We want an air-powered suit for walking training, sold through our rehab dealers to clinics. Patients who can stand in a walking frame but can't raise a leg properly need something that lifts the thigh for them, one leg at a time, while a therapist walks behind. I expect about 100 suits a year. It's a mid-priced product: cost matters, but safety and easy servicing matter more. One size will do to start with, for someone about 1.6 m tall and 340 mm across the hips.

Either thigh should move from 10° behind upright to 105° forward. The suit alone must lift a leg that weighs like 8 kg at mid-thigh until the thigh is level; above that the patient may help. Lifting speed goes up to 120°/s. The therapist must be able to cap the lift at 90° or 60°, and the leg has to be free to swing at least 25° out to the side. Keep the suit under 5.5 kg, and under 550 mm wide at the hips so that it fits between the rails.

The clinic gives us air at 5 bar through a G1/4 quick coupling, with regulator and flow control on the trolley. If that regulator fails, up to 10 bar can arrive. No electrics on the patient, please. The therapist must be in charge: when she lets go, lifting stops, and the standing leg must never be driven along with the raised one. If the hose comes off, a leg raised to 75° must take at least two seconds to come down. Nothing may catch fingers or clothes, and the outer cloth has to come off for washing.

## Design

**1. What the hip must deliver**

The thigh pad sits 247 mm below the hip axis. With the thigh level, 8 kg there asks 8 × 9.81 × 0.247 = 19.4 N m. The thigh frame adds about 1 N m, so I need some 20.4 N m at 90°. Upright, the leg asks almost nothing. A drive that weakens as it lifts is acceptable if it still has enough at level.

**2. Air muscles rather than cylinders**

A cylinder on a 34 mm pulley needs 20.4 / 0.034 = 600 N, so 1,200 mm² beside its rod at 5 bar: a 50 mm bore with 80 mm of stroke. Its force wouldn't fade, but I estimate over half a kilo for each, as a rigid body on the patient's back. A braided rubber hose is much lighter and gives way when leant on.

I take 16 × 20 mm muscle hose with 313 mm free between its end sleeves. Its pull is p·πD²/4·(3cos²θ − 1), where D is 54 mm and θ, the braid angle, starts at 20°. After the rubber's stretch and a tenth for friction:

- 1.7 kN at −15°
- 50 N m upright
- 21 N m at 90°
- 13 N m at 120°

**3. A rigid frame under soft cloth**

Muscles hung from a harness alone would drag 1.7 kN through the shoulder straps. Here each muscle pulls against its own 28 × 1.5 mm aluminium tube, so that force stays in the frame. The tube lies 38 mm from the muscle's line: 1.7 kN × 38 mm / 786 mm³ = 82 MPa of bending, plus 14 MPa of compression and at most 145 N × 200 mm / 786 mm³ = 37 MPa from the back pad's push: 133 MPa against a yield of about 240. Its cross-holes lie on the neutral axis of that bending. By calculation the muscle swells to 40 mm and clears the collar by about 1 mm; this has to be measured on a filled muscle, and the collar cut flatter if they touch.

The two legs form an inverted V. A bent top plate and a cross member, both 5 mm, join them and carry the twist when one leg works. Neither has a lightening window.

**4. Rope, pulleys and fork**

A 3.2 mm rope runs from the muscle over a guide pulley and round the front of the hip pulley, so a shortening muscle raises the thigh. Both pitch radii are 34 mm:

- A 42 mm hip radius would shorten the muscle so far that about 18 N m is left at level: too little.
- A 25 mm radius gives much the same torque at level, but bends the rope over 16 of its diameters instead of 21.

The 135° range takes 80 mm of rope. Its 8.9 kN strength is 5.2 times the highest pull at 5 bar. It remains a wear part, looked over monthly and renewed yearly.

The fork's cheeks fold by 22° along the rope's run, so that the rope enters both grooves straight. The pad sits inboard of the rope and tilts the hip pulley. The inboard bearing therefore sees up to 1,700 × 11/20 + 234 × 103/20 = 2.1 kN. That calls for a double-row bearing (static rating 3.75 kN) inboard; a plain 6001 serves outboard.

**5. Thigh, back and belt**

Full torque at −15° is 58 N m, or 234 N at the pad. The back pad, 0.40 m above the hips, answers with about 145 N over some 160 cm², 9 kPa. The hip belt holds the sum, 380 N. It is sewn round posts in 4 mm hip plates.

Below the powered joint, a free hinge lets the leg spread 30° out and 10° in. The suit's hip axis lies behind the patient's own joint, because the frame is on her back. The pad therefore swivels from −15° to 25° and rides up the thigh, by an estimated 60 mm at 75°. A sliding thigh link would cure that, but adds mass and another guide. Such a rub at every lift can chafe her skin, so a longer fork must bring the hip axis forward, in line with her joint, and the pad must reach back by as much; both will weigh more.

Rubber-sleeved studs limit the hip at −15° and 120°. The flexion stud can move to holes for 90° or 60°.

**6. Who decides which leg lifts**

One pressure on both muscles would drive the standing leg hardest, because its muscle is longest. A rotary hand valve therefore feeds one muscle and vents the other. Its spring returns it to a centre that shuts the supply and vents both.

Each muscle breathes through a 1 mm orifice in its upper plug. However it is vented, by valve, pulled hose or burst tube, the leg sinks slowly. A patient who pushes her leg down can squeeze the muscle faster than that orifice empties it. So a 5.5 bar safety valve sits on the muscle's side of the orifice; on the manifold it would feel that pressure only through the orifice.

The open coupling half is on the suit, so pulling the hose off empties it. Manifold, selector and tubes are chosen for 10 bar.

**7. Processes for 100 suits**

No die or mould pays at this number.

- Blocks, hip arms, yokes and manifold: milled 6061.
- Pulleys, plugs, pins and spacers: turned. The guide pulley is acetal, to spare the rope's wires.
- Plates, cheeks, thigh bars and pad shells: laser-cut 5052, bent or rolled where they aren't flat. Critical holes follow in a jig, so the brake's scatter doesn't reach them. Only the back plate is ABS, also laser-cut.
- Guards, keepers and selector handle: sintered PA12.
- Cover: ten panels from six flat patterns, sewn, with two zips.
- Bought: bearings, swaged ropes, muscle hose, valves, fittings, buckles, screws.

**8. Hoses**

A coiled hose comes to a coupling behind the neck. From the manifold one 6 × 4 mm tube runs to each muscle's fixed upper end, so no tube crosses a joint.

**9. Order of assembly**

1. Crimp the muscles, fit their safety valves and leak-test them.
2. Press bearings into the pulleys; sew belts to hip plates and side straps to outer cheeks.
3. Bond blocks, collars, pins and sleeves to the tubes in a jig.
4. Build each fork on its inner cheek, add the tube, and hang the muscle.
5. Lay on the outer cheek, slide in the guide pulley, then tighten. Lay the rope on, snap on the keeper, screw in the rope's seat and set the slack with the two nuts on the muscle's neck.
6. Join the legs and pin on the thighs; add back plate, pad, strap bar, manifold and tubes.
7. Close the cover; fit cuffs, handle and coupling.
8. Test leakage, relief pressure and torque on a dummy.

For service, the hip plate comes off from inside with its belts. With the outer cheek off, the hip arm lifts off its dowel to free the rope's nipple.

**10. Check against the brief**

None of the changes that this text asks for is in the model below yet. Its release waits for all of them.

| Target | Verdict |
|---|---|
| 8 kg to level | To be tested first: by calculation 21 N m against 20.4, so a little more friction would miss it, and a pad that rides up her thigh needs more force still. Muscles and tubes 20 mm longer must raise the 21 to about 23 N m |
| −10° to 105° | Met: −15° to 120°. Above about 93° the patient must help |
| 120°/s | To be tested with a light leg: the trolley's flow control sets it. Missed with a heavy one: lifting it level takes about 1 litre of free air, and the 1 mm orifice passes at most 0.9 a second, so 80°/s at best. A non-return valve beside each orifice must let more air in; its bore has to be worked out so that air waiting in the hose can't jerk the leg. Close to level the heaviest leg will slow down even then, as even the longer muscle has less than 3 N m to spare |
| Caps at 90° and 60° | Missed, as it takes tools: the stud sits under the cloth and its screw is set with thread locker, so this is no quick change between patients. A locking pin, set by hand through a flap in the cover, must give both caps, while the stud stays at 120°. With the hip axis where it is, the pad also tips forward, and the 90° hole lets her thigh reach about 107° |
| 25° sideways | Met at the hinge: 30°. It lies below and outside her own joint, so her leg's angle has to be worked out, and the knuckle cut back if that is under 25° |
| Under 5.5 kg | Estimated at 4.2 to 4.8 kg before these changes; to be weighed |
| Under 550 mm wide | Met before these changes: about 490 mm over the cloth. Locking pins and hip valves must add less than 30 mm a side |
| Hips 340 mm wide | Met: 339 mm between soft pads, 355 between plates |
| 1.6 m tall | To be tested at a first fitting |
| 5 bar, G1/4 | Met at the suit, whose coupling has a G1/4 thread; the hose's DN5 plug is to be tried in the clinic's socket |
| 10 bar fault | To be tested: the safety valves must outflow the orifices and non-return valves together |
| Stops on release | Met for a leg that rises freely: the valve's centre shuts the supply and vents both muscles. One that was held back can still jump up on the air behind its orifice; how far has to be worked out, and each patient's pressure limited to suit |
| One leg only | Missed for a moment if the handle is swung straight across: one muscle fills while the other still vents, and the patient can fall. Each hip needs a small air valve, worked by a cam and by its muscle's pressure, that keeps the other muscle vented until this thigh is down and this muscle empty; its switching angle and pressure have to be worked out. Until then the therapist must let the first leg sink |
| Two seconds to sink | Estimated at 2.5 s from 75° to 10°; to be tested with the non-return valves in, which must shut tight |
| No electrics | Met |
| No pinching | Guards, keepers and cover close the rope's path; to be tested |
| Washable cloth | Comes off by two zips and the sleeves' hook and loop once hose, handle, cuffs and side straps are released and the shoulder straps drawn through; washing to be tested |
| Mid-priced | Not costed: prices for 100 suits have to be added up before release |

Weak spots still open:

- With one leg held back at full pressure, the frame twists and the hips may move some 25 mm apart, by estimate; the longer fork will add to that. Top plate and cross member must become stiffer.
- The pad's swivel bushes take 15 N m of tilt on 32 mm flanges, about 470 N at the rim, until they bed in. The pressure there has to be worked out, and flanges, pin head and thigh bar widened together, with the stop pin further out, if the acetal would creep.
- A patient too slim to touch the hip pads leaves the belt's inward pull to the tubes. Thicker hip pads must fill her gap.

design.py (build123d, millimetres) builds the pieces and their assembly, and ends with product, the parts list, where each made piece names the folder of its shop programs. Its other words: bodies: what moves as one, the first standing still; joins: how the copies of a body hold; joints: a tree, each at 0 in the pose drawn; holds_by: the pair that keeps a setting, or hand, or load; stops: copies that meet at the end of a range; couples: gears, screws, belts and cables; springs: their two ends; cables: drawn only; order: each copy with the way it comes from, and how far; show: about six seconds of the product at work; stands: false if it is held, hung or bolted down; mounted: what a wall, door or bench holds; slings: cloth or cord fast to two bodies; bends: pressed aside as the other moves; yearly: how many are made in a year; spec: the ratings, loads, sizes and flows of such a product; drives: what moves each axis; tools: tool points with their payload. Part 1 of 4:

FILE: design.py
"""Pneumatic hip training suit, thigh-raise type.

Two McKibben muscles hang in an inverted V on the wearer's back. Each pulls a rope over a guide pulley and
round the front of a hip pulley, and so lifts a thigh by a pad behind it. A helper who walks behind fills one muscle
or the other for as long as she holds a selector valve over. The wearer faces -X, her left is -Y.
Places are given for her right side, from the middle of the hip axis; the left side is its mirror image.
"""

from bisect import bisect
from functools import cache
from itertools import accumulate, pairwise
from math import asin, atan2, ceil, cos, degrees, exp, hypot, pi, radians, sin, sqrt, tan
from typing import NamedTuple

from build123d import *


# ---- Axes
LEFT, RIGHT = -1, 1
SIDES = (LEFT, RIGHT)
POSE = {LEFT: 3, RIGHT: 75}
HIP_RANGE = (-15, 120)
SPREAD_RANGE = (-10, 30)
SWIVEL_RANGE = (-15, 25)  # the hip axis lies behind the wearer's joint, so the pad tips forward and rides up her thigh as it lifts
HIP_Y = 208  # from the middle to the rope's plane at the hip
SPREAD_DROP = 54  # hip axis to spread axis
HIP_Z = 326
CUFF_DROP = 247  # hip axis to pad swivel

# ---- Rope drive
ROPE_D = 3.2  # a wear part: it is looked over every month and renewed every year
HIP_PITCH_R, GUIDE_PITCH_R = 34, 34
ROPE_LEAN = 50  # the run from hip to guide pulley, back from upright
ROPE_RUN = 130  # its length, to where the muscle's line meets it
GUIDE_TILT = 22  # the guide pulley's plane leans inward about that run
ROPE_TURN = 59  # the rope turns this far on the guide pulley
GROOVE_R, GROOVE_FLARE = 1.7, 10  # root radius; degrees of each flank
RIM_W, GUIDE_RIM_W, GUIDE_HUB_D = 13, 9, 38
HIP_RIM_D, GUIDE_RIM_D = 80, 74
HUB_D, HUB_W, HUB_BORE = 36, 30, 24  # the hip bearings lie flush with the hub's ends; the guide bearing's shoulder
NIPPLE_D, NIPPLE_L = 8, 11
NIPPLE_POCKET, NIPPLE_DEPTH, NIPPLE_SLIT = 8.2, 11.5, 4
BEARING = (12, 28, 8, 17.1)  # 6001, in all four pulleys: bore, outside, width, inner ring
INBOARD_W = 12  # double-row 3001, C0 3.75 kN: it takes rope and pad together, 2.3 kN at the safety valve's setting
CIRCLIP = (29.4, 1.2, 4.8, 2.9, 5.4)  # DIN 472: groove, thickness, lug, back, gap
SPACER_D, OUTER_SPACER_BORE, SPIGOT_L = 16, 24.5, 3.5
AXLE_HEAD, AXLE_THREAD, AXLE_HOLLOW = (16, 4.5), 14, (8, 24)  # the head is as high as the standoffs, and is the hip plate's third foot
PULLEY_WINDOW_R, PULLEY_WINDOW_W, PULLEY_WINDOW_ARC, PULLEY_WINDOWS = 24.5, 10, 46, (99, 180, 261)  # to save weight
KEEPER_GAP, KEEPER_WALL, KEEPER_LAP = 0.8, 1.6, 15  # a quarter of the rope; degrees past each end of its wrap
KEEPER_BOSS, KEEPER_MOUTH, KEEPER_ARM = 20, 14.5, 22
BALL_D, BALL_SHANK, BALL_POCKET = 8, (4.8, 9.7), 18  # ball end MS20664-C4 as swaged; its shank is measured from the ball's middle
SEAT_THREAD, SEAT_L, SEAT_HEAD = (10, 1), 12, (13, 4)  # the hollow screw in which the ball swivels
SEAT_BORE, SEAT_MOUTH, SEAT_RELIEF = 5, 7, (8.5, 2)

# ---- Fits and screw holes
LEAD_IN, FORK_LEAD_IN = 0.5, 1
PIN_PLAY = 0.03  # comes off every pin and shaft
SLIP = 0.1  # spacers, sleeves and grooves
BEARING_SEAT = BEARING[1] - 0.01  # M7, for an outer ring that turns
GUIDE_SEAT = BEARING[1] - 0.08  # in acetal
SPIGOT_D = BEARING[0] + 0.01  # k5
RAW_PLAY = 0.25  # round a drawn tube, and beside a laser-cut edge
SHORT = 1  # a shaft ends so far inside the stack that its screw clamps, however thin the sheets come
CLEAR = {4: 4.5, 5: 5.5, 6: 6.6, 8: 8.4, 10: 10.5}
KEY_SOCKET, KEY_DEPTH, KEY_PILOT, KEY_HOLE = 8.1, 4, (8, 5), 10  # for an 8 mm hexagon key: across flats, deep, the hole under it, its way through a plate
SNUG = 6.2  # for the M6 screws of knee and stops, which are loaded in shear
PITCH = {4: 0.7, 5: 0.8, 6: 1, 10: 1.5}
NUTS = {5: (8, 4.7, 6.2), 6: (10, 5.2, 7), 8: (13, 6.8, 9.2), 10: (16, 8.4, None)}  # across flats, high, high with the nylon ring
JAM_NUT = 5  # ISO 4035 M10
G18, G14 = (9.728, 0.907), (13.157, 1.337)  # ISO 228 pipe threads: diameter, pitch

# ---- Back frame. Stations run up the muscle's line from the rope's corner.
TUBE_D, TUBE_WALL = 28, 1.5
TUBE_AHEAD = 38  # of the muscle's line
BLOCK_W, BLOCK_L, BLOCK_R, SOCKET_DEPTH, BOLT_PITCH = 34, 44, 9, 41, 22
SOCKET_D = TUBE_D + RAW_PLAY
KNEE_PIN_D, KNEE_THREAD, CRUSH_D, CRUSH_HEAD, TUBE_HOLE_PLAY = 12, 14, 10, (14, 3), 0.5  # across block and tube, so that the screws clamp solid metal
COLLAR_L = 18
KNEE_STATION, COLLAR_STATION, ANCHOR_STATION = 80, 282, 429  # middles of the three blocks
NOSE_W, NOSE_L, NOSE_BLEND = 22, 12, (10, 23, 10)  # the anchor block's nose; from where to where it widens, radius
PLATE, PLATE_BEND_R = 5, 7  # top plate, cross member and cheeks
WEB_AHEAD = 23  # front of top plate and cross member, ahead of the tubes
FLANGE_TAIL = 11  # flange beyond its bolts
TOP_W, TOP_RISE = 94, 18  # along its bends, and past the anchor blocks: the top plate carries most of the twist that the pads put on the legs
CROSS_W, CROSS_DROP = 48, 20  # along its bends, and below the collars' bolts
CROSS_ARCH, CROSS_WAIST = 6, 25  # in its middle
WEB_BLEND = 25  # the upper edges of both leave their bends square, and level out with this radius
BACK_PLATE_T, BACK_PAD_T, BACK_PAD_R = 2, 10, 20
BACK_PAD_ROWS = ((346, 92), (456, 60))
STRAP_Y, STRAP_SCREW_Y, STRAP_BAR_H, STRAP_BAR_WAIST = 60, 26, 24, 12  # the bar on which the shoulder straps hang
STRAP_SLOT_L, STRAP_POST = 27, 6  # a closed slot for webbing, as wide as its plate is thick; the post beside it
CHEEK_R = 23
CREASE = (66, 124)  # the cheeks fold along this stretch of the rope's run
CHEEK_LOBE, CHEEK_TIP = 19, 11  # plate either side of the knee's screws, and past them
CHEEK_WAIST, CHEEK_HEEL, RELIEF = (50, -4), 16, 6
CHEEK_WINDOW = (44, 26, 14)  # station, length, width
SIDE_STATION, TONGUE_W = 116, 20  # where the side strap hangs on the outer cheek
PLATE_BOLTS = ((-11, 28), (22, 15))  # hip plate and guard, along and across the rope's run; the first is in line with the belt, close behind its post
CHEEK_EAR_W, CHEEK_EAR_BLEND = 20, 5  # round that bolt
STANDOFF_D, STANDOFF_L = 11, AXLE_HEAD[1]
EYELET_D, EYELET_L, EYELET_HEX, CUFF_EYELET_HEAD = 10, 2, (12, 6), (15, 2)  # they take the screws' squeeze off plastic and webbing
GUARD_R, GUARD_WALL, GUARD_ARC = 41, 2, (72, 220)
GUARD_WEB, GUARD_BOSS, HUB_GAP = 1.2, (18, 3), 1  # the web that centres it; the boss round each eyelet's hexagon; room round the pulley's hub
STOP_R, STOP_D, STOP_STUD_D, STOP_BORE, STOP_L, STOP_FOOT = 31, 18, 11, 10.5, 7.5, (18, 2.5)  # the foot is a hexagon: across flats, high
FLEXION_LIMITS = (HIP_RANGE[1], 90, 60)  # a hole for each in the outer cheek; the stud stands in the first
FAN_W, FAN_END = 20, 93  # the outer cheek covers the nip between arm and stud

# ---- Muscle
BRAID_ANGLE, BRAID_FLAT_D = 20, 54  # at full length; the mean diameter that it would reach with its threads lying across
BRAID_WALL, BLADDER_WALL, MUSCLE_NECK = 1, 1, 22
RUBBER_SHEAR, EFFICIENCY = 0.4, 0.9  # the bladder's modulus in MPa; what the friction of braid and rope leaves
BARB_D, BARB_L, BARB_RISE, BARB_PITCH, BARB_GROOVE = 16, 11, 0.4, 4, 2
CRIMP_D, CRIMP_BORE, CRIMP_MARK = 23, 19.6, 0.5  # as crimped: it squeezes the braid by a fifth, and tube and braid on the barb by more
CRIMP_OPEN = 20.4  # its bore before crimping
CATCH_D, CATCH_L, CATCH_GROOVE_R, CATCH_GROOVES = 18, 10, 2, (2.5, 7)  # the bare braid is locked in these two grooves by the sleeve's beads
PLUG_D, PLUG_BORE, PLUG_BORE_AT = 20, 3, -3.5  # the upper plug's bore runs off the axis, behind the port's floor
ORIFICE_D = 1  # in that floor: however a muscle is vented, a raised leg takes 2.5 s to sink, no faster than about 100 degrees a second
PLUG_HEX_FLATS, PLUG_COLLAR, PLUG_LUG, PLUG_THREAD = 24, 3, 1.5, 12  # the lower plug's hexagon is wider than the crimp sleeve, so that a spanner clears it
PLUG_BODY, PLUG_FLAT, PLUG_PORT = 11, 8.5, 5.5  # the upper plug's body; its two ports' faces and height
VALVE_PORT = (5.5, 6.7)  # the safety valve's M5 port, opposite the elbow's: its thread, and its flat floor just past the bore
NECK_THREAD, NECK_L, NECK_RELIEF = 10, 40, (7.7, 3)  # two nuts on the neck set the rope's slack
TAKE_UP = 6  # it can be drawn up so far with the jam nut wholly on the thread, and let down by half as much
PLUG_STATION = 54  # the lower plug's foot at full extension
TAB_T, TAB_W, EAR_R, TAB_EYE = 2, 16, 3.5, 2.5
SPRING_SEAT = (11, 22)  # one spring runs here and one opposite, so that they draw the plug up straight
SPRING_D, SPRING_WIRE, SPRING_COILS, SPRING_FREE = 5, 0.6, 290, 184

# ---- Thigh
ARM_T, ARM_R, ARM_RING_R, ARM_SCREW_R, ARM_SCREW_ANGLE = 7, 38, 21.5, 25, 50
ARM_PIN_D, ARM_PIN_L, ARM_PIN_SLIP = 5, 20, 5.05  # the arm lifts off its dowel to free the rope
KNUCKLE_L, KNUCKLE_W = 36, 20
ARM_FILLET = 5.5
HINGE_BUSH = (8, 10, 7.5, 15)  # bore, outside, length, flange
PIN_D, PIN_HEAD, CLIP_GROOVE, CLIP_T, CLIP_SLOT, PIN_TIP = 8, (12, 2), 6, 0.7, 0.75, 2
PIN_HOLLOW = (4, 44)
BUSH_FLANGE = 1
EAR_T, YOKE_WEB, YOKE_TAPER, TANG_W, TANG_T, TANG_END, BAR_SEAT = 7, 22, 12, 40, 9.5, 63, 2
BAR_W, BAR_T, BAR_BEND_R, BAR_SET = 32, 6, 10, 19  # BAR_SET: the tip's outer face, inward of the rope
BAR_TOP, BAR_SCREWS, BAR_JOGGLE, BAR_TIP, BAR_CORNER = 78, (87, 108), (142, 204), 18, 6
SWIVEL_D, SWIVEL_SEAT, SWIVEL_PILOT, SWIVEL_HEAD = 18, 22, 12, (32, 4)
THRUST_D, THRUST_T, THRUST_SPIGOT = 32, 1.5, 2.3  # a flange each side of the pad's ear takes its tilt, 15 N m, against the bar and the pin's head
SWIVEL_PLAY = 0.4  # along the pin, so that the pad turns freely however thick its sheet comes
SWIVEL_STOP_R, SWIVEL_STOP_D, SWIVEL_SLOT = 19.5, 4, 4.4
SWIVEL_STOP_L = 12
PAD_T, PAD_EAR_L, PAD_BEND_R = 5, 20, 7

# ---- Pad and cuff
PAD_BACK, PAD_CURL_AT, PAD_CURL_R, PAD_CURL, PAD_LIP = 28, 125, 60, 65, 12
PAD_WIDTHS = (56, 56, 46, 46)  # at the ear's tip, the corner, the curl and the lip: it is widest where it bends most
CUSHION_T, CUSHION_W, CUSHION_FROM = 8, 66, 66
CUFF_W, CUFF_T = 48, 2
CUFF_FRONT, CUFF_OUTSIDE, CUFF_LAP = -133, 1, 32
CUFF_SCREWS = (76, 108)  # inward of the rope

# ---- Air
MANIFOLD_W, MANIFOLD_L, MANIFOLD_T, MANIFOLD_FRONT = 24, 40, 40, 28
COUPLING_TILT, MANIFOLD_TOP = 15, 529  # back from the frame's lean; height along the frame
GALLERY_D, GALLERY_L, PORT_DEPTH, MANIFOLD_SCREWS = 6, 28, 10, (12, 29)
PORT_THREAD = {"coupling": 10, "hose nut": 7, "elbow": 6, "screw": 9}
HOSE_D, HOSE_BORE, COIL_R, COIL_TURNS = 6, 4, 19, 19
COIL_TOP, COIL_END = (108, 9, 588), (305, -84, -145)
HOSE_ARCH = [(23, 1, 648), (46, 4, 656), (83, 7, 646), (121, 9, 619)]
HOSE_LOOP = [(311, -86, -200), (307, -84, -250), (293, -70, -300), (262, -50, -322), (216, -20, -305), (175, 30, -255), (135, 85, -258), (108, 135, -300)]
SUPPLY_PLUG_AT = (100, 215)  # where the hose's other end lies
NIPPLE_RISE, PLUG_HEX, SOCKET_L, HOSE_NUT_TOP = 26, 7, 45, 24  # extension, plug, socket and nut, each over the one below
ELBOW_AXIS, ELBOW_REACH, ELBOW_STOP, ELBOW_D = 13, 21, 4, 12.8  # push-in elbow M5 for 6 mm tube
TUBE_LEG = 29
PRESSURE, RELIEF_PRESSURE = 5, 5.5  # bar, in use and at which the safety valves open
LINE_PRESSURE = 10  # bar, the most that reaches manifold and tubes if the regulator fails

# ---- Selector valve, on the back of the manifold
SELECTOR_DROP, SELECTOR_BODY, SELECTOR_SCREW = 31.5, (34, 24, 22), (13, 8)  # under the manifold's top; high, wide, deep; one of two screws
SELECTOR_TURN, SELECTOR_PORT_R, SELECTOR_BORE = 50, 6.5, 3
ROTOR_D, ROTOR_FLOOR, ROTOR_T, ROTOR_ROOM = 19, 4, 6, 4
SPINDLE_D, SPINDLE_FLAT, SPINDLE_L, SPINDLE_THREAD = 8, 3, 11, 10
HANDLE_D, HANDLE_BORE, HANDLE_FLOOR, HANDLE_REACH, HANDLE_GRIP = 13, 8.5, 3, 77, (40, 10)  # its grip stands outside the hood

# ---- Cover. Heights run along the leaning frame, depths square to it.
CLOTH = 1
FULLNESS = 3  # of a section: 2 is an ellipse
SEAM_DEPTH = 58  # the side seam lies this far behind the hip axis
SLEEVE_SEAM_Y = 190
STRAP_SLIT = (88, 14)  # for the shoulder straps, between the front panels and the hood: half its length, and its width
BODY_ROWS = [  # height, inner edge, crown, outer edge, depth ahead of the seam, depth behind it
    (60, 178, 190, 242, 75, 29),
    (84, 171, 188, 242, 84, 39),
    (98, 165, 192, 240, 56, 44),
    (112, 159, 194, 237, 44, 49),
    (135, 148, 190, 233, 39, 58),
    (175, 132, 177, 226, 39, 66),
    (218, 116, 165, 217, 40, 74),
    (258, 96, 151, 203, 39, 71),
    (300, 48, 132, 184, 41, 65),
    (345, -45, 105, 165, 47, 60),
    (388, -80, 72, 148, 43, 60),
    (420, -92, 46, 136, 42, 68),
    (448, -102, 20, 125, 42, 88),
    (486, -111, 0, 111, 42, 90),
]
BODY_FOLDS = [(34, 0.35, 2.6), (58, 0.1, 4), (215, -0.9, 1.5), (318, -0.6, 1.6)]  # place along the seam, slant, depth
WELT = (18, 2)  # a stitched tuck runs down the rear panels beside the seam: its place among the points of an arch, its height
HOOD_ROWS = [(486, 1), (499, 0.99), (514, 0.96), (529, 0.91), (540, 0.82), (546, 0.66), (548, 0.42)]  # height, size
HOOD_COLLAR_D, HOOD_COLLAR_H, HOOD_HOLE_D = 23, 4, 16
SLOT_AT, SLOT_L, SLOT_W, SLOT_BINDING = 28, 34, 7, (4, 1.5)  # the side strap's slot: from the cheek, length, width; its binding
SLEEVE_ROWS = [  # below the hip axis, front edge, rear edge, bulge outward, bulge inward
    (55, -46, 42, 44, 3),
    (80, -45, 42, 41, 5),
    (108, -44, 44, 36, 9),
    (136, -42, 46, 32, 10),
    (165, -41, 36, 26, 11),
    (194, -38, 28, 20, 12),
    (210, -37, 24, 15, 12),
    (275, -28, 19, 10, 12),
]
HIP_ROWS = {  # the sleeve round the hip: front and rear edge (x, z), where its crown lies between them, bulge
    LEFT: [((-42, 30), (66, 34), 0.62, 52), ((-47, -2), (51, -4), 0.52, 50)],
    RIGHT: [((-31, 47), (64, 28), 0.62, 52), ((-37, 41), (47, -14), 0.54, 51), ((-46, 37), (13, -47), 0.52, 49)],
}
SLEEVE_FOLDS = [(62, -0.75, 2.2), (112, -0.55, 2.6), (150, -0.4, 3.2), (196, -0.7, 2), (244, -0.8, 1.6)]
# Each sleeve has 300 of cloth down its front edge and 400 down its rear edge to the cuff, which the hip's whole range takes.
GATHER_PITCH = 24
GATHERS = {  # front and rear edge: from, to, depth, and the power by which they fade toward the crown
    LEFT: ((48, 192, 2, 4), (-48, 192, 10.5, 4)),
    RIGHT: ((48, 192, 12.5, 1), (48, 192, 7, 4)),
}
SLEEVE_HEM = 256  # inside the cuff
FOLD_W, OVERRUN = 9, 16  # a panel's arches run on so far past its ends
# The panels as they are cut, on their seam lines: corners (x, y[, radius]). One pattern serves left and right, turned over
SEAM_ALLOWANCE = 10
PATTERNS = {
    # from the foot of the inner seam (330 on both) by the lower edge, the outer seam (458 on both), the top and the centre seam
    "cover front": [(0, 0), (85, -25, 100), (183, 25), (18, 452), (-27, 446), (-35, 432, 12), (-115, 434), (-120, 295, 80), (-152, 266), (-50, 198, 120), (10, 80, 250)],
    "cover rear": [(0, 0), (25, 18, 60), (107, 23), (102, 180, 400), (-3, 463), (-65, 452, 300), (-173, 456), (-168, 295, 50), (-197, 260), (-125, 200, 120), (-70, 85, 400)],
    # halves, from the seam over the top; a dart closes each corner
    "hood": [(0, 0), (152, 0), (152, 78), (85, 68), (93, 136), (0, 136)],
    "hood front": [(0, 0), (152, 0), (152, 33), (96, 33), (101, 90), (0, 90)],
    # from the front of the hem, and up the rear edge
    "sleeve": [(0, 0), (67, 0), (140, 260, 400), (112, 410), (-45, 322)],
    "sleeve lining": [(0, 0), (77, 0), (95, 221), (-3, 183)],
}
PATTERN_SLOT, PATTERN_HOLES = (88, 166, 111), (13, 124)  # the side strap's slot and its angle; coupling and handle, behind the hood's seam
ZIP_SPAN, ZIP_TAPE, ZIP_TEETH = (72, 314), (14, 0.6), (5, 2)  # heights on the inner seam; width and thickness

# ---- Harness
WEBBING, NARROW, WIDE = 1.5, 25, 50
STITCHED, LOAD_LAP = 24, 42  # length of a sewn lap; of one that is box-stitched for the drive's or the suit's load
SHOULDER_T, SHOULDER_W, SHOULDER_TIP_W, SHOULDER_TOP_W = 8, 55, 32, 44
SHOULDER_FACE = 2  # the cloth over the foam
SHOULDER_SPLAY = 7  # down the chest
CHEST_X, CHEST_Y, CHEST_Z = -211, 88, 328  # middle of a shoulder strap under the chest strap
SHOULDER_PATH = [(52, -28, -6, 100), (136, -78, -7, 50), (78, 0, 0, 0)]  # length to a corner, angle, slant of the bend, radius
SIDE_STRAP_PATH = [(39, -103, 0, 3), (58, 0, 0, 14)]  # from the cheek, out through the cover and forward
SIDE_STRAP_SAG, SIDE_STRAP_DROP = (-75, 141, 191), 44  # under the arm; below its ladder lock
SIDE_TAIL_L = 215
LOOP_L, LOOP_FOLD = 138, 76  # the top loop, and the turn at its fold
CHEST_TAIL_Y = 142
BELT_TILT, BELT_RISE, BELT_FRONT = 12, 8, -172
BELT_CORNERS = (-82, (-160, 84))  # where it leaves the hip plate's line, and where it comes round to the front
BELT_LOCK_AT = 58  # along the belt's slanting run
BELT_TAILS = {  # turn at the fold, path
    LEFT: (86, [(194, -40, 33, 12), (50, 37, -37, 12), (67, 90, 0, WEBBING)]),
    RIGHT: (96, [(52, -24, 30, 12), (130, 10, 0, 30), (50, 36, -35, 12), (45, 90, 0, WEBBING)]),
}
WING_T, WING_W = 4, 62
SEAT_BELT_DROP, SEAT_BELT_CORNERS = 12, (78, (104, 84))
BELT_PULL = 380  # newtons with which the hip belt holds the hip axis forward against pad and back
HIP_PLATE_T, HIP_PLATE_L, HIP_PLATE_END, HIP_PLATE_R = 4, 110, 42, 8  # thick, long, high at each post, corners
HIP_PLATE_PEAK, HIP_PLATE_WINDOW = (3, 37), (26, -4, 26)  # over the upper bolt; place and diameter, on the seat belt's side
HIP_PAD_T, HIP_PAD_L, HIP_PAD_H = 8, 82, 116
LOCK_BARS, LOCK_T = ((-8, -3.5), (3.5, 8), (12.5, 21)), 5  # ladder lock for 25 mm webbing
BUCKLES = {NARROW: (31, 8, 49, 31, 3.5, 3.2, 1.4, 6), WIDE: (57, 10, 78, 51, 4.6, 5, 1.8, 9)}  # width, height, length, socket, slot, bar, wall, mouth

# ---- Places worked out from the sizes
HALF = BLOCK_W / 2  # half the gap between the cheeks
AXLE = Plane((0, HIP_Y, 0), (0, 0, -1), (0, -1, 0)).location  # x down the thigh, y rearward, z inward
FORK = Plane((0, HIP_Y, 0), (sin(radians(ROPE_LEAN)), 0, cos(radians(ROPE_LEAN))), (0, -1, 0)).location  # x along the rope's run
GUIDE_PLANE = Plane(FORK * Pos(ROPE_RUN, HIP_PITCH_R) * Rot(GUIDE_TILT, 0, 0) * Rot(0, 0, ROPE_TURN))
MUSCLE = Plane(GUIDE_PLANE.origin, GUIDE_PLANE.y_dir, GUIDE_PLANE.x_dir).location  # x toward the tube, y inward, z up the muscle
GUIDE_STATION = GUIDE_PITCH_R * tan(radians(ROPE_TURN / 2))
FRAME_LEAN = degrees(atan2(-GUIDE_PLANE.x_dir.X, GUIDE_PLANE.x_dir.Z))
BACK = Rot(0, -FRAME_LEAN, 0)  # x is depth, z is height along the frame
WEB_DEPTH = (BACK.inverse() * MUSCLE * Pos(TUBE_AHEAD, 0, 0)).position.X - WEB_AHEAD
WEB = BACK * Plane((WEB_DEPTH, 0, 0), (0, 1, 0), (1, 0, 0)).location  # front of the top plate: x to the right, y up
TOP_PLATE = WEB * Pos(0, MANIFOLD_TOP)
CROSS_MEMBER = WEB * Pos(0, (WEB.inverse() * MUSCLE * Pos(TUBE_AHEAD, 0, COLLAR_STATION)).position.Y)
MANIFOLD = BACK * Pos(WEB_DEPTH + PLATE, 0, MANIFOLD_TOP) * Rot(0, COUPLING_TILT, 0) * Pos(MANIFOLD_FRONT, 0, 0)
SELECTOR = BACK * Plane((WEB_DEPTH + PLATE + MANIFOLD_T, 0, MANIFOLD_TOP - SELECTOR_DROP), (0, 0, 1), (1, 0, 0)).location  # x up, y to the left
NOSE_STATION = ANCHOR_STATION + BLOCK_L / 2 - NOSE_L
TUBE_FOOT = KNEE_STATION + BLOCK_L / 2 - SOCKET_DEPTH
TUBE_L = ANCHOR_STATION - BLOCK_L / 2 + SOCKET_DEPTH - TUBE_FOOT
KNEE_BOLTS, ANCHOR_BOLTS = [(s - BOLT_PITCH / 2, s + BOLT_PITCH / 2) for s in (KNEE_STATION, ANCHOR_STATION)]
HANGER_STATION = NOSE_STATION - TAB_T
BODY_STATION = HANGER_STATION - JAM_NUT - TAKE_UP - NECK_RELIEF[1] - PLUG_BODY
CRIMP_L = CATCH_L + BARB_L
FREE_LENGTH = BODY_STATION - PLUG_STATION - PLUG_COLLAR - 2 * CRIMP_L  # between the sleeves, at full extension
STROKE = HIP_PITCH_R * pi / 180  # mm of rope a degree
ARM_FACE = -RIM_W / 2 - ARM_T
SPREAD_Z = ARM_FACE + KNUCKLE_W / 2
STOP_REACH = 85  # degrees from the thigh to a stud that its arm rests on; it leaves room for a spanner between the two studs
ARM_SHOULDER = STOP_REACH - degrees(asin(STOP_D / 2 / STOP_R))
EXTENSION_STOP, *FLEXION_STOPS = (180 + ROPE_LEAN - angle + way * STOP_REACH for angle, way in [(HIP_RANGE[0], 1), *((limit, -1) for limit in FLEXION_LIMITS)])
INBOARD_Z, OUTBOARD_Z = HUB_W / 2 - INBOARD_W, BEARING[2] - HUB_W / 2  # the faces of the hip bearings that look at each other
CIRCLIP_Z = INBOARD_Z - CIRCLIP[1] - SLIP
EAR_GAP = KNUCKLE_L + 2 * BUSH_FLANGE + 2 * SLIP
YOKE_W = EAR_GAP + 2 * EAR_T
YOKE_FLOOR = KNUCKLE_W / 2 * (cos(radians(SPREAD_RANGE[0])) - sin(radians(SPREAD_RANGE[0])))
KNUCKLE_FLANK = (YOKE_FLOOR - KNUCKLE_W / 2 * sin(radians(SPREAD_RANGE[1]))) / cos(radians(SPREAD_RANGE[1]))
KNUCKLE_LAND = KNUCKLE_W / 2 - (KNUCKLE_W / 2 - KNUCKLE_FLANK) / tan(radians(SPREAD_RANGE[1]))
BAR_FACE = SPREAD_Z + KNUCKLE_W / 2 - BAR_SEAT
EAR_FACE = BAR_SET + BAR_T + THRUST_T
PAD = AXLE * Plane((CUFF_DROP, 0, 0), (0, 1, 0), (0, 0, 1)).location  # x rearward, y up the thigh, z inward
BELT = Rot(0, BELT_TILT, 0)
HIP_PLATE_Y = HIP_Y - HALF - PLATE - STANDOFF_L - HIP_PLATE_T / 2
STANDING, HANGING = [(Align.CENTER, Align.CENTER, way) for way in (Align.MIN, Align.MAX)]


# ================================================================ Outlines, straps and cloth panels


def spot(place, *xyz):
    """A point given in the coordinates of place."""
    return (place * Pos(*xyz)).position


def outline(corners):
    """A face through corners (x, y) or (x, y, radius)."""
    tips, ends = [Vector(*c[:2]) for c in corners], []
    for k, corner in enumerate(corners):
        tip, radius = tips[k], corner[2] if len(corner) > 2 else 0
        back, on = (tips[k - 1] - tip).normalized(), (tips[(k + 1) % len(tips)] - tip).normalized()
        half = radians(back.get_angle(on)) / 2
        if radius:
            ends.append((tip + back * radius / tan(half), tip + (back + on).normalized() * radius * (1 / sin(half) - 1), tip + on * radius / tan(half)))
        else:
            ends.append((tip,))
    edges = []
    for here, there in pairwise([*ends, ends[0]]):
        if len(here) == 3:
            edges.append(Edge.make_three_point_arc(*here))
        if (there[0] - here[-1]).length > 1e-6:
            edges.append(Edge.make_line(here[-1], there[0]))
    face = Face(Wire(edges))
    return face if face.normal_at().Z > 0 else -face


def allowance(angle, radius, thickness):
    """The flat length of a bend, and its k factor."""
    k = 0.38 if radius <= thickness else 0.43 if radius <= 3 * thickness else 0.5
    return radians(abs(angle)) * (radius + k * thickness), k


class Run(NamedTuple):
    """A flat stretch of a strip: its middle plane, its corners there, its length, and where it starts on the blank."""

    plane: Plane
    corners: list
    length: float
    flat_x: float


class Turn(NamedTuple):
    """A bend of a strip: its axis, its sections, and its line on the blank."""

    axis: Axis
    sections: list
    angle: float
    radius: float
    skew: float
    flat_x: float
    width: float


class Strip:
    """A straight strip led through points (x, y, z, inside radius[, width]); a turn to the side is a slanting bend.

    across: the way of its width at the start. lift: it lies so far off the path. corner: radius at its two ends.
    """

    def __init__(self, points, across, thickness, width, lift=0, corner=0):
        self.thickness, self.runs, self.turns, self.cuts = thickness, [], [], []
        tips, widths = [Vector(*p[:3]) for p in points], [p[4] if len(p) > 4 else width for p in points]
        way = (tips[1] - tips[0]).normalized()
        normal = way.cross(Vector(across)).normalized()
        at, left, flat_x = tips[0] + normal * lift, (tips[1] - tips[0]).length, 0
        self.place = Plane(at, way, normal).location
        mouth = [(0, widths[0] / 2, corner), (0, -widths[0] / 2, corner)]
        for k in range(1, len(tips) - 1):
            plane, onward, half = Plane(at, way, normal), (tips[k + 1] - tips[k]).normalized(), widths[k] / 2
            line = normal.cross(onward - way).normalized()
            line *= 1 if line.dot(plane.y_dir) > 0 else -1
            skew, square = asin(line.dot(way)), line.cross(normal)
            angle = atan2(onward.dot(normal), onward.dot(square))
            sense = 1 if angle > 0 else -1
            setback = (points[k][3] + thickness / 2) * tan(abs(angle) / 2) / cos(skew)
            radius, length, slant = points[k][3] - sense * lift, left - setback, half * tan(skew)
            self.runs.append(Run(plane, [*mouth, (length - slant, -half), (length + slant, half)], length, flat_x))
            bent = allowance(degrees(angle), radius, thickness)[0]
            centre, sections = at + way * length + normal * sense * (radius + thickness / 2), []
            for step in range(9):
                facing = normal * cos(angle * step / 8) - square * sin(angle * step / 8)
                at = centre - facing * sense * (radius + thickness / 2) + line * bent * tan(skew) * step / 8
                sections.append(Face.make_rect(2 * half / cos(skew), thickness, Plane(at, line, line.cross(facing))))
            self.turns.append(Turn(Axis(centre, line * -sense), sections, degrees(angle), radius, skew, flat_x + length + bent / cos(skew) / 2, 2 * half))
            flat_x += length + bent / cos(skew)
            way, normal, left, mouth = onward, facing, (tips[k + 1] - tips[k]).length - setback, [(slant, half), (-slant, -half)]
        self.runs.append(Run(Plane(at, way, normal), [*mouth, (left, -widths[-1] / 2, corner), (left, widths[-1] / 2, corner)], left, flat_x))

    def cut(self, run, face):
        """A hole in a flat stretch, drawn in that stretch's plane."""
        self.cuts.append((self.runs[run], face))
        return self

    def solid(self):
        """The strip, with its first stretch along X from the origin."""
        lengths = []
        for run in self.runs:
            face = Face(outline(run.corners).outer_wire(), [hole.outer_wire() for where, hole in self.cuts if where is run])
            lengths.append(Solid.extrude(run.plane.offset(-self.thickness / 2) * face, run.plane.z_dir * self.thickness))
        for turn in self.turns:
            if abs(turn.skew) < 1e-6:
                lengths.append(Solid.revolve(turn.sections[0], abs(turn.angle), turn.axis))
            else:
                lengths.append(Solid.make_loft([face.outer_wire() for face in turn.sections]))
        return self.place.inverse() * lengths[0].fuse(*lengths[1:], tol=1e-4)


class Fold:
    """A brake bend from a plate on Plane.XY up into the flap that lies on plane, between the places first and last."""

    def __init__(self, plane, first, last):
        up, lean = Vector(0, 0, 1), plane.z_dir
        self.plane, self.angle, self.out = plane, lean.get_angle(up), -Vector(lean.X, lean.Y).normalized()
        reach = plane.origin.dot(lean) / self.out.dot(lean) - (PLATE_BEND_R + PLATE) * tan(radians(self.angle / 2))
        way, rise = self.out.cross(up), up * (PLATE_BEND_R + PLATE)
        ends = [self.out * reach + way * way.dot(end) for end in (first, last)]
        self.axis = Axis(ends[0] + rise, way)
        self.section = Face(Wire.make_polygon([*ends, *(end + up * PLATE for end in ends[::-1])]))
        self.root = [tuple(end)[:2] for end in ends]
        self.lip = [tuple(plane.to_local_coords(end + rise - lean * rise.length))[:2] for end in ends]


def polar(radius, angle):
    return radius * cos(radians(angle)), radius * sin(radians(angle))


def sector(radius, first, last):
    """A fan about the origin that reaches past radius, from one angle to another."""
    return outline([(0, 0), *(polar(2 * radius, angle) for angle in spaced(first, last, 60))])


def disc(x, y, diameter):
    return Face(Wire.make_circle(diameter / 2, Plane((x, y, 0))))


def along(place, points):
    """Strip points (x, z, radius) that are given in the XZ plane of place."""
    return [(*spot(place, x, 0, z), radius) for x, z, radius in points]


def led(place, steps):
    """Strip points that start along X of place. A step: length to a corner, angle, slant of the bend's line, radius."""
    points = []
    for length, angle, slant, radius in steps:
        points.append((*spot(place, length, 0, 0), radius))
        place = place * Pos(length, 0, 0) * Rot(0, 0, -slant) * Rot(0, -angle, 0) * Rot(0, 0, slant)
    return points


def smoothed(rows, stations, steps):
    """Rows at the given steps, on curves that pass through the rows at their stations and never overshoot them."""
    rates = [[(v - u) / (t - s) for u, v in zip(a, b)] for (a, b), (s, t) in zip(pairwise(rows), pairwise(stations))]
    slopes = [rates[0], *([2 * p * q / (p + q) if p * q > 0 else 0 for p, q in zip(a, b)] for a, b in pairwise(rates)), rates[-1]]
    out = []
    for s in steps:
        k = min(max(bisect(stations, s), 1), len(rows) - 1)
        h = stations[k] - stations[k - 1]
        t = (s - stations[k - 1]) / h
        out.append([(1 + 2 * t) * (1 - t) ** 2 * a + t * (1 - t) ** 2 * h * p + t * t * (3 - 2 * t) * b + t * t * (t - 1) * h * q for a, b, p, q in zip(rows[k - 1], rows[k], slopes[k - 1], slopes[k])])
    return out


def spaced(first, last, step):
    count = ceil((last - first) / step)
    return [first + (last - first) * k / count for k in range(count + 1)]


def arch(start, crown, end, rise, count=21):
    """Evenly spaced points from start to end, over a crown that stands rise above that point between them."""
    fine = []
    for k in range(121):
        c, s = cos(pi * k / 120), sin(pi * k / 120)
        size = (abs(c) ** FULLNESS + abs(s) ** FULLNESS) ** (-1 / FULLNESS)
        fine.append(crown + ((start if c > 0 else end) - crown) * abs(c) * size + rise * s * size)
    run = [0, *accumulate((b - a).length for a, b in pairwise(fine))]
    steps = [(bisect(run, s := run[-1] * k / (count - 1)) - 1, s) for k in range(1, count - 1)]
    return [start, *(fine[i] + (fine[i + 1] - fine[i]) * ((s - run[i]) / (run[i + 1] - run[i])) for i, s in steps), end]


class Panel:
    """A cloth panel through arches that stand on its flat seam.

    places: where each lies along the seam. puffs: for each arch, how far each of its points stands out.
    """

    def __init__(self, arches, places, pull, folds=(), puffs=None):
        self.pull, self.inside = Vector(pull), []
        for i, (points, place) in enumerate(zip(arches, places)):
            pitch, last, row = (points[1] - points[0]).length, len(points) - 1, []
            fade = sin(pi / 2 * min(1, max(0, place / (3 * FOLD_W)))) ** 2  # at place 0 it meets another panel
            for j, point in enumerate(points):
                offsets = [((place - at - slant * pitch * (j - last / 2)) / FOLD_W, depth) for at, slant, depth in folds]
                crease = sin(pi * j / last) * sum(2 * depth * u * exp(-u * u) for u, depth in offsets)
                row.append(point + self.outward(points, j) * fade * (crease + (puffs[i][j] if puffs else 0)))
            self.inside.append(row)
        self.outside = []
        for i, points in enumerate(self.inside):
            before, after, row = self.inside[max(i - 1, 0)], self.inside[min(i + 1, len(arches) - 1)], []
            for j, point in enumerate(points):
                out = self.outward(points, j)
                lengthwise = after[j] - before[j]
                steep = lengthwise.dot(out) / lengthwise.dot(self.pull.cross(points[-1] - points[0]).normalized())
                row.append(point + out * CLOTH * min(hypot(1, steep), 3))
            self.outside.append(row)

    def outward(self, points, j):
        chord = (points[-1] - points[0]).normalized()
        if j in (0, len(points) - 1):
            return chord if j else -chord
        way = (points[j + 1] - points[j - 1]).normalized()
        return self.pull * way.dot(chord) - chord * way.dot(self.pull)

    def curve(self, points):
        pitch = (points[1] - points[0]).length
        return Edge.make_spline(points, [self.pull * pitch, self.pull * -pitch], parameters=list(range(len(points))), scale=False)

    def solid(self):
        return Solid.make_loft([Wire([self.curve(a), Edge.make_line(a[-1], b[-1]), self.curve(b), Edge.make_line(b[0], a[0])]) for a, b in zip(self.outside, self.inside)])


# ================================================================ Cover


def left_hand(right_hand):
    """The mirror image of a piece of the right side."""
    with BuildPart() as piece:
        add(right_hand)
        mirror(about=Plane.XZ, mode=Mode.REPLACE)
    return piece.part


def flat_panel(name, side=RIGHT):
    """A panel as it is cut, with its seam allowance all round and its openings."""
    with BuildSketch() as panel:
        add(outline(PATTERNS[name]))
        if name in ("hood", "hood front"):
            mirror(about=Plane.YZ)
        offset(amount=SEAM_ALLOWANCE)
        if name == "cover front":
            with Locations(PATTERN_SLOT[:2]):
                SlotOverall(SLOT_L, SLOT_W, PATTERN_SLOT[2], mode=Mode.SUBTRACT)
        if name == "hood":
            for behind, diameter in zip(PATTERN_HOLES, (HOOD_COLLAR_D - 2 * HOOD_COLLAR_H, HOOD_HOLE_D)):  # the collar is turned up from its hole's edge
                with Locations((0, behind)):
                    Circle(diameter / 2, mode=Mode.SUBTRACT)
        if side == LEFT:
            mirror(about=Plane.YZ, mode=Mode.REPLACE)
    return panel.face()


@cache
def body_panel(way):
    """The right half of the cover's front (-1) or rear (1), in the frame's coordinates."""
    heights = spaced(BODY_ROWS[0][0] - OVERRUN, BODY_ROWS[-1][0] + OVERRUN, 7)
    rows = smoothed(BODY_ROWS, [row[0] for row in BODY_ROWS], heights)
    arches = [arch(*(Vector(SEAM_DEPTH, y, h) for y in (inner, crown, outer)), Vector(rear if way > 0 else -front, 0, 0)) for h, inner, crown, outer, front, rear in rows]
    tuck = [[WELT[1] * (way > 0 and j == WELT[0] and h < BODY_ROWS[-2][0]) for j in range(len(arches[0]))] for h in heights]
    return Panel(arches, [h - BODY_ROWS[0][0] for h in heights], (way, 0, 0), BODY_FOLDS, tuck)


@cache
def strap_way():
    """Where the side strap comes through the cover: X along the slot, Z out of the cloth."""
    near = spot(BACK.inverse() * SIDE_POST, SLOT_AT, 0, 0)
    face = body_panel(-1).solid().faces().sort_by(lambda f: f.distance_to(spot(BACK.inverse() * SIDE_POST, SLOT_AT + SLOT_W, 0, 0)))[0]
    at, _ = face.closest_points(Vertex(near))
    out, up = face.normal_at(at), Plane(BACK.inverse() * SIDE_POST).y_dir
    return Plane(at, up - out * up.dot(out), out)


@cache
def make_cover_panel(way):
    with BuildPart() as panel:
        add(body_panel(way).solid())
        split(bisect_by=Plane.XZ, keep=Keep.BOTTOM)  # the centre seam
        split(bisect_by=Plane.XY.offset(BODY_ROWS[0][0]))
        split(bisect_by=Plane.XY.offset(BODY_ROWS[-1][0]), keep=Keep.BOTTOM)
        if way < 0:
            with BuildSketch(Plane.YZ):
                with Locations((0, BODY_ROWS[-1][0])):
                    SlotOverall(2 * STRAP_SLIT[0], 2 * STRAP_SLIT[1])
            extrude(amount=SEAM_DEPTH, mode=Mode.SUBTRACT)
            with BuildSketch(strap_way()):
                SlotOverall(SLOT_L, SLOT_W)
            extrude(amount=SLOT_W, both=True, mode=Mode.SUBTRACT)
    return panel.part


def make_slot_binding():
    edge, thickness = SLOT_BINDING
    with BuildPart() as binding:
        with BuildSketch():
            SlotOverall(SLOT_L + 2 * edge, SLOT_W + 2 * edge)
            SlotOverall(SLOT_L, SLOT_W, mode=Mode.SUBTRACT)
        extrude(amount=thickness)
    return binding.part


def make_cover_front_right():
    return make_cover_panel(-1)


def make_cover_front_left():
    return left_hand(make_cover_panel(-1))


def make_cover_rear_right():
    return make_cover_panel(1)


def make_cover_rear_left():
    return left_hand(make_cover_panel(1))


def hood_collar():
    """Where the coupling comes through the hood."""
    axis = Plane(BACK.inverse() * MANIFOLD)
    return axis.origin + axis.z_dir * (HOOD_ROWS[-1][0] + HOOD_COLLAR_H / 2 - axis.origin.Z) / axis.z_dir.Z


def hood_dome(wall):
    """The room under the hood, grown by wall."""
    _, _, _, half, front, rear = BODY_ROWS[-1]
    lengths = [0, *accumulate(hypot(b[0] - a[0], (b[1] - a[1]) * rear) for a, b in pairwise(HOOD_ROWS))]
    rows, middle, wires = smoothed(HOOD_ROWS, lengths, spaced(0, lengths[-1], 7)), hood_collar().X, []
    for k, (height, size) in enumerate(rows):
        slope = atan2((rows[k - 1][1] - size) * rear, height - rows[k - 1][0]) if k else 0
        grow, seam, z = wall * cos(slope), middle + (SEAM_DEPTH - middle) * size, height + wall * sin(slope)
        ends = [Vector(seam, y * (half * size + grow), z) for y in (-1, 0, 1)]
        ring = arch(*ends, Vector(rear * size + grow, 0, 0))[:-1] + arch(*ends[::-1], Vector(-front * size - grow, 0, 0))[:-1]
        wires.append(Wire([Edge.make_spline(ring, periodic=True, parameters=list(range(len(ring) + 1)))]))
    return Solid.make_loft(wires)


@cache
def make_hood_panel(way):
    """The side seams run on over the hood. Its rear panel has a collar for the coupling and a hole for the selector's handle."""
    collar = hood_collar()
    with BuildPart() as hood:
        add(hood_dome(CLOTH))
        with Locations((collar.X, 0, HOOD_ROWS[-1][0])):
            Cylinder(HOOD_COLLAR_D / 2 + CLOTH, HOOD_COLLAR_H, align=STANDING)
            Cylinder(HOOD_COLLAR_D / 2, 3 * HOOD_COLLAR_H, mode=Mode.SUBTRACT)
        add(hood_dome(0), mode=Mode.SUBTRACT)
        with Locations(BACK.inverse() * SELECTOR):
            Cylinder(HOOD_HOLE_D / 2, 2 * HANDLE_REACH, align=STANDING, mode=Mode.SUBTRACT)
        split(bisect_by=Plane.YZ.offset(SEAM_DEPTH - CLOTH), keep=Keep.TOP if way > 0 else Keep.BOTTOM)
    return hood.part


def make_hood():
    return make_hood_panel(1)


def make_hood_front():
    return make_hood_panel(-1)


def gathers(side, drop, count):
    """How far the points of an arch stand out, at that drop: most at the edges, and not at all on the crown."""
    puffs = []
    for across in (2 * j / (count - 1) - 1 for j in range(count)):
        first, last, depth, power = GATHERS[side][across > 0]
        puffs.append(depth * sin(pi * drop / GATHER_PITCH) ** 2 * abs(across) ** power * (first < drop < last))
    return puffs


@cache
def sleeve_panel(side):
    """The outer panel of a sleeve as it lies over that side's hip, drawn on the right, in the frame's coordinates."""
    height, _, _, outer, front, rear = BODY_ROWS[0]
    upright, thigh = BACK.inverse(), BACK.inverse() * Rot(0, POSE[side], 0)
    rows = [(SEAM_DEPTH - front, 0, height, SEAM_DEPTH + rear, 0, height, front / (front + rear), outer - SLEEVE_SEAM_Y)]
    rows += [(*spot(upright, a[0], 0, a[1]), *spot(upright, b[0], 0, b[1]), crown, bulge) for a, b, crown, bulge in HIP_ROWS[side]]
    rows += [(*spot(thigh, a, 0, -drop), *spot(thigh, b, 0, -drop), 0.5, bulge) for drop, a, b, bulge, _ in SLEEVE_ROWS]
    stations = [0, *accumulate(((Vector(*b[:3]) + Vector(*b[3:6]) - Vector(*a[:3]) - Vector(*a[3:6])) / 2).length for a, b in pairwise(rows))]
    places, arches = spaced(-OVERRUN, stations[-1], GATHER_PITCH / 6), []
    for row in smoothed(rows, stations, places):
        a, b = Vector(row[0], SLEEVE_SEAM_Y, row[2]), Vector(row[3], SLEEVE_SEAM_Y, row[5])
        arches.append(arch(a, a + (b - a) * row[6], b, Vector(0, row[7], 0)))
    hip = stations[-len(SLEEVE_ROWS)] - SLEEVE_ROWS[0][0]
    return Panel(arches, places, (0, 1, 0), SLEEVE_FOLDS, [gathers(side, place - hip, len(arches[0])) for place in places])


def make_sleeve_panel(side):
    hem = spot(BACK.inverse() * Rot(0, POSE[side], 0), sum(SLEEVE_ROWS[-1][1:3]) / 2, 0, -SLEEVE_HEM)
    with BuildPart() as panel:
        add(sleeve_panel(side).solid())
        split(bisect_by=Plane(hem, z_dir=(1, 0, 0) if POSE[side] > 45 else (0, 0, 1)))
        split(bisect_by=Plane.XY.offset(BODY_ROWS[0][0]), keep=Keep.BOTTOM)
    return panel.part


def make_sleeve_right():
    return make_sleeve_panel(RIGHT)


def make_sleeve_left():
    return left_hand(make_sleeve_panel(LEFT))


@cache
def sleeve_lining(side):
    """The panel between thigh bar and leg, with the thigh hanging straight; it is gathered with its sleeve."""
    drops = spaced(SLEEVE_ROWS[0][0] - OVERRUN, SLEEVE_ROWS[-2][0] + OVERRUN, GATHER_PITCH / 6)
    rows = smoothed(SLEEVE_ROWS, [row[0] for row in SLEEVE_ROWS], drops)
    arches = [arch(*(Vector(x, SLEEVE_SEAM_Y, -drop) for x in (a, (a + b) / 2, b)), Vector(0, -bulge, 0), 31) for drop, a, b, _, bulge in rows]
    for points, drop in zip(arches, drops):
        puffs = gathers(side, drop, len(points))
        points[:] = [point + Vector(puff if 2 * j > len(points) else -puff, 0, 0) for j, (point, puff) in enumerate(zip(points, puffs))]
    return Panel(arches, drops, (0, -1, 0))


def make_sleeve_lining(side):
    with BuildPart() as panel:
        add(sleeve_lining(side).solid())
        split(bisect_by=Plane.XY.offset(-SLEEVE_ROWS[0][0]), keep=Keep.BOTTOM)
        split(bisect_by=Plane.XY.offset(-SLEEVE_ROWS[-2][0]))
    return panel.part


def make_sleeve_lining_right():
    return make_sleeve_lining(RIGHT)


def make_sleeve_lining_left():
    return left_hand(make_sleeve_lining(LEFT))


# ================================================================ Harness
# Straps are soft and cut straight. Their bends are those of wearing, and their eyes are bar-tacked

TIGHT = WEBBING  # inside radius of webbing round a bar
LAYER = WEBBING + SLIP  # from one layer of webbing to the next
EYE = 3.1  # half the height of a sewn eye
HEM = [(2 * EYE, 90, 0, TIGHT), (5, 30, 0, TIGHT), (2 * (2 * EYE - LAYER), -30, 0, TIGHT), (10, 0, 0, 0)]  # a tail's end is turned back and stitched down
UNDER_LOCK = -5  # the straps' line under a ladder lock
POST_EYE, SHOULDER_EYE = 3.9, 4.6  # half the height of an eye round a post of 5 mm plate, square to it and aslant
PLATE_EYE = 3.6  # and round a post of the hip plate

SIDE_POST = MUSCLE * Plane((TUBE_AHEAD + CHEEK_LOBE - STRAP_POST / 2, -HALF + LAYER / 2, SIDE_STATION), (0, -1, 0), (-1, 0, 0)).location  # x outward
BELT_PATH, SEAT_BELT_PATH = (((x, HIP_PLATE_Y - PLATE_EYE), onward) for x, onward in (BELT_CORNERS, SEAT_BELT_CORNERS))


def eye(place, bar, half=EYE, low=None, lap=STITCHED, bend=(), layers=1, snug=False):
    """A strap's end round a bar that starts at place; the strap leaves along +X, under the bar.

    bend: the strap's next two points, if the lap follows it round a corner. layers: how many lie under the lap.
    snug: it is stitched close behind the bar, so that it doesn't shift.
    """
    crest, start, radius = (bar + WEBBING, bar + 4, TIGHT) if snug else (bar + 4, bar + 16, 4)
    low, lift = -half if low is None else low, layers * LAYER
    tail = along(place, [(start + lap, low + lift, 0)])
    if bend:
        corner, onward = (Plane(place).to_local_coords(Vector(*point[:3])) for point in bend)
        angle = atan2(corner.Z - onward.Z, onward.X - corner.X)
        beyond = place * Pos(corner.X, 0, low) * Rot(0, degrees(angle), 0)
        tail = along(beyond, [(start + lap - corner.X, lift, 0), (-lift * tan(angle / 2), lift, bend[0][3] + lift)])
    return [*tail, *along(place, [(start, low + lift, radius), (crest, half, radius), (0, half, TIGHT), (0, low, TIGHT)])]


def lock_eye(lock, **sewn):
    """A strap's end sewn round the fixed bar of a ladder lock."""
    return eye(lock * Pos(LOCK_BARS[0][1] + LAYER / 2, 0, 0) * Rot(0, 0, 180), 5, LOCK_T / 2 + LAYER / 2, UNDER_LOCK, **sewn)


def folded_over(first, before, after, out):
    """A flat fold at first, which turns a strap from one way to another and lifts it toward out."""
    rise = 7
    second = first + (before + after) / 2 * rise / sin(radians(before.get_angle(after) / 2)) + out * rise
    return [(*first, TIGHT), (*second, TIGHT)], Plane(second, after, out).location


def through_lock(lock):
    """From the loaded side up round a ladder lock's middle bar, and back under its nose."""
    up, down, over = LOCK_BARS[1][0] - LAYER / 2, LOCK_BARS[1][1] + LAYER / 2, LOCK_T / 2 + LAYER / 2
    return along(lock, [(up, UNDER_LOCK, TIGHT), (up, over, TIGHT), (down, over, TIGHT), (down, UNDER_LOCK + LAYER, TIGHT)])


def buckle_slots(strap):
    """The middles of the socket's slot and of the plug's outer slot, from the buckle's joint."""
    _, _, length, socket, slot, bar, *_ = BUCKLES[strap]
    return -socket + bar + slot / 2, length - socket - bar - slot / 2


def make_strap(strip):
    with BuildPart() as strap:
        add(strip.solid())
    return strap.part


@cache
def shoulder_pad(thickness=SHOULDER_T, lift=0):
    """The whole padded strap, or one layer of it."""
    chest = Pos(CHEST_X, CHEST_Y, CHEST_Z) * Rot(SHOULDER_SPLAY, 0, 0)
    tip, breast = along(chest, [(10, -76, 0), (0, -36, 70)])
    *over, top = led(chest * Rot(0, -90, 0), SHOULDER_PATH)
    bends = [(*corner, radius + (SHOULDER_T - thickness) / 2) for *corner, radius in (breast, *over)]
    return Strip([(*tip, SHOULDER_TIP_W), *bends, (*top, SHOULDER_TOP_W)], Plane(chest).y_dir, thickness, SHOULDER_W, lift, 8)


def shoulder_strap():
    return shoulder_pad(SHOULDER_FACE, (SHOULDER_T - SHOULDER_FACE) / 2)


def shoulder_foam():
    return shoulder_pad(SHOULDER_T - SHOULDER_FACE, -SHOULDER_FACE / 2)


@cache
def shoulder_post():
    """Where the right shoulder strap goes round the strap bar: X runs forward, over the shoulder pad."""
    pad, web = shoulder_pad().runs[-1].plane.offset((SHOULDER_T + WEBBING) / 2 + SHOULDER_EYE), Plane(WEB).offset(-PLATE / 2)
    way = pad.z_dir.cross(Vector(0, 1, 0))
    start = pad.origin + pad.x_dir * (STRAP_Y - pad.origin.Y) / pad.x_dir.Y
    middle = start + way * (web.origin - start).dot(web.z_dir) / way.dot(web.z_dir)
    return Plane(middle - way * (SHOULDER_EYE - SLIP), way, pad.z_dir).location


def strap_height():
    """Of the strap bar's posts, along the frame."""
    return round(spot(BACK.inverse() * shoulder_post(), SHOULDER_EYE - SLIP, 0, 0).Z, 1)


@cache
def shoulder_webbing():
    """Sewn round the strap bar, and along the back of the shoulder pad."""
    post, (_, angle, _, radius) = shoulder_post(), SHOULDER_PATH[1]
    setback = (radius + SHOULDER_T + WEBBING / 2) * tan(radians(-angle / 2))
    reach = Plane(post).to_local_coords(shoulder_pad().runs[-1].plane.origin).X + setback
    over = led(post * Pos(0, 0, -SHOULDER_EYE), [(reach, angle, 0, radius + SHOULDER_T), (setback + STITCHED, 0, 0, 0)])
    return Strip([*eye(post, 6, SHOULDER_EYE, lap=LOAD_LAP), *over], Plane(post).y_dir, WEBBING, NARROW)


def side_lock():
    return shoulder_pad().runs[0].plane.location * Rot(0, 0, 180) * Pos(16, 0, (SHOULDER_T + WEBBING) / 2 - UNDER_LOCK)


@cache
def lock_tab():
    lock = side_lock()
    return Strip([*lock_eye(lock), *along(lock, [(-48, UNDER_LOCK, 0)])], -Plane(lock).y_dir, WEBBING, NARROW)


@cache
def side_strap():
    """From the tongue of the outer cheek, through the cover and under the arm, to the ladder lock on the shoulder strap."""
    outward, creep = led(SIDE_POST * Pos(0, 0, -POST_EYE), SIDE_STRAP_PATH), Vector()
    start = [*eye(SIDE_POST, PLATE, POST_EYE, lap=LOAD_LAP, bend=outward, snug=True), *outward, (*spot(BACK, *SIDE_STRAP_SAG), 20)]
    for _ in range(3):  # a strap creeps sideways on slanting bends, so it is aimed that far off the lock
        lock = Pos(-creep) * side_lock()
        tail = along(lock, [(28, UNDER_LOCK + LAYER, 8), (60, 4, 30), (SIDE_TAIL_L, 2, 0)])
        strip = Strip([*start, *along(lock, [(SIDE_STRAP_DROP, UNDER_LOCK, 16)]), *through_lock(lock), *tail], Plane(SIDE_POST).y_dir, WEBBING, NARROW)
        creep = strip.runs[-1].plane.from_local_coords((strip.runs[-1].length, 0)) - Vector(*tail[-1][:3])
    return strip


CHEST_EYE, CHEST_OVER, CHEST_UNDER = 3.7, 4.9, -5.2  # round the socket's bar; over the plug's middle bar; the straps' line under the buckle
CHEST_BUCKLE = Plane((CHEST_X - (SHOULDER_T + WEBBING) / 2 + CHEST_UNDER, 0, CHEST_Z), (0, 1, 0), (-1, 0, 0)).location


@cache
def chest_strap(side):
    """The left half is sewn round the socket's bar. The right half goes round the plug's middle bar, and its tail is pinched under the end bar."""
    *_, slot, bar, _, _ = BUCKLES[WIDE]
    place, (socket, plug) = CHEST_BUCKLE * Rot(0, 0, 90 - side * 90), buckle_slots(WIDE)
    if side == LEFT:
        end = eye(place * Pos(0.6 - socket, 0, 0), 8, CHEST_EYE, CHEST_UNDER)
    else:
        up, down, level = plug - slot / 2 - bar - LAYER / 2, plug - slot / 2 + LAYER / 2, CHEST_UNDER + LAYER
        end = along(place, [(CHEST_TAIL_Y, level, 0), (down, level, TIGHT), (down, CHEST_OVER, TIGHT), (up, CHEST_OVER, TIGHT), (up, CHEST_UNDER, TIGHT)])
    return Strip([*end, *along(place, [(CHEST_Y + SHOULDER_W / 2 - 4, CHEST_UNDER, 0)])], Plane(place).y_dir, WEBBING, WIDE)


def on_belt(point, onward, rise=BELT_RISE):
    """A place on the right half of a belt: X toward onward, Z away from the wearer."""
    way = Vector(onward[0] - point[0], onward[1] - point[1], 0).normalized()
    out = Vector(way.Y, -way.X, 0)
    return BELT * Plane((*point, rise), way, out if out.dot(Vector(*point)) > 0 else -out).location


def plate_bar(way, rise):
    """Where a belt goes round the hip plate's front (-1) or rear (1) bar."""
    x = way * (HIP_PLATE_L / 2 - STRAP_POST - LAYER / 2 - SLIP)
    return on_belt((x, HIP_PLATE_Y), (x + way, HIP_PLATE_Y), rise)


def belt_point(point, radius, rise=BELT_RISE):
    return (*spot(BELT, *point, rise), radius)


BELT_LOCK = on_belt(*BELT_PATH) * Pos(BELT_LOCK_AT, 0, -UNDER_LOCK)
BELT_BUCKLE = on_belt((BELT_FRONT - EYE, 0), (BELT_FRONT - EYE, 1))
SEAT_LOCK = on_belt((SEAT_BELT_PATH[1][0], 0), (SEAT_BELT_PATH[1][0], 1), -SEAT_BELT_DROP) * Pos(0, 0, -UNDER_LOCK)


@cache
def belt_side():
    """Its two ends overlap, and one box stitch goes through all three layers."""
    bar, corner = plate_bar(-1, BELT_RISE), belt_point(BELT_PATH[0], 14)
    round_plate = eye(bar, 7, PLATE_EYE, lap=LOAD_LAP, bend=(corner, belt_point(BELT_PATH[1], 0)))
    round_lock = lock_eye(BELT_LOCK, lap=LOAD_LAP, bend=(corner, round_plate[-1]), layers=2)
    return Strip([*round_plate, corner, *round_lock[::-1]], Plane(bar).y_dir, WEBBING, NARROW)


@cache
def belt_wing():
    start, lock = (-HIP_PAD_L / 2, BELT_PATH[0][1]), along(BELT_LOCK, [(20, UNDER_LOCK, 0)])[0]
    return Strip([belt_point(start, 0), belt_point(BELT_PATH[0], 14 - (WING_T - WEBBING) / 2), (*lock, WING_W - 12)], Plane(BELT_LOCK).y_dir, WING_T, WING_W, -(WING_T + WEBBING) / 2, 10)


@cache
def belt_front(side):
    """From the buckle through the ladder lock; its tail folds over and hangs down, and the hem keeps it in the lock."""
    socket, plug = buckle_slots(NARROW)
    bar, (fold, hanging) = BELT_BUCKLE * Pos((plug - socket) / 2, 0, 0), BELT_TAILS[side]
    lock = Plane(BELT_LOCK)
    down = lock.y_dir * (-1 if lock.y_dir.Z > 0 else 1)
    first = spot(BELT_LOCK, 26 + NARROW / 2 / tan(radians(fold / 2)), 0, UNDER_LOCK + LAYER)
    way = lock.x_dir * cos(radians(fold)) + down * sin(radians(fold))
    folded, onward = folded_over(first, lock.x_dir, way, lock.z_dir)
    corners = [belt_point((BELT_FRONT, 62), 20), belt_point(BELT_PATH[1], 10)]
    return Strip([*eye(bar, 5, lap=LOAD_LAP, bend=corners), *corners, *through_lock(BELT_LOCK), *folded, *led(onward, hanging + HEM)], Plane(bar).y_dir, WEBBING, NARROW)
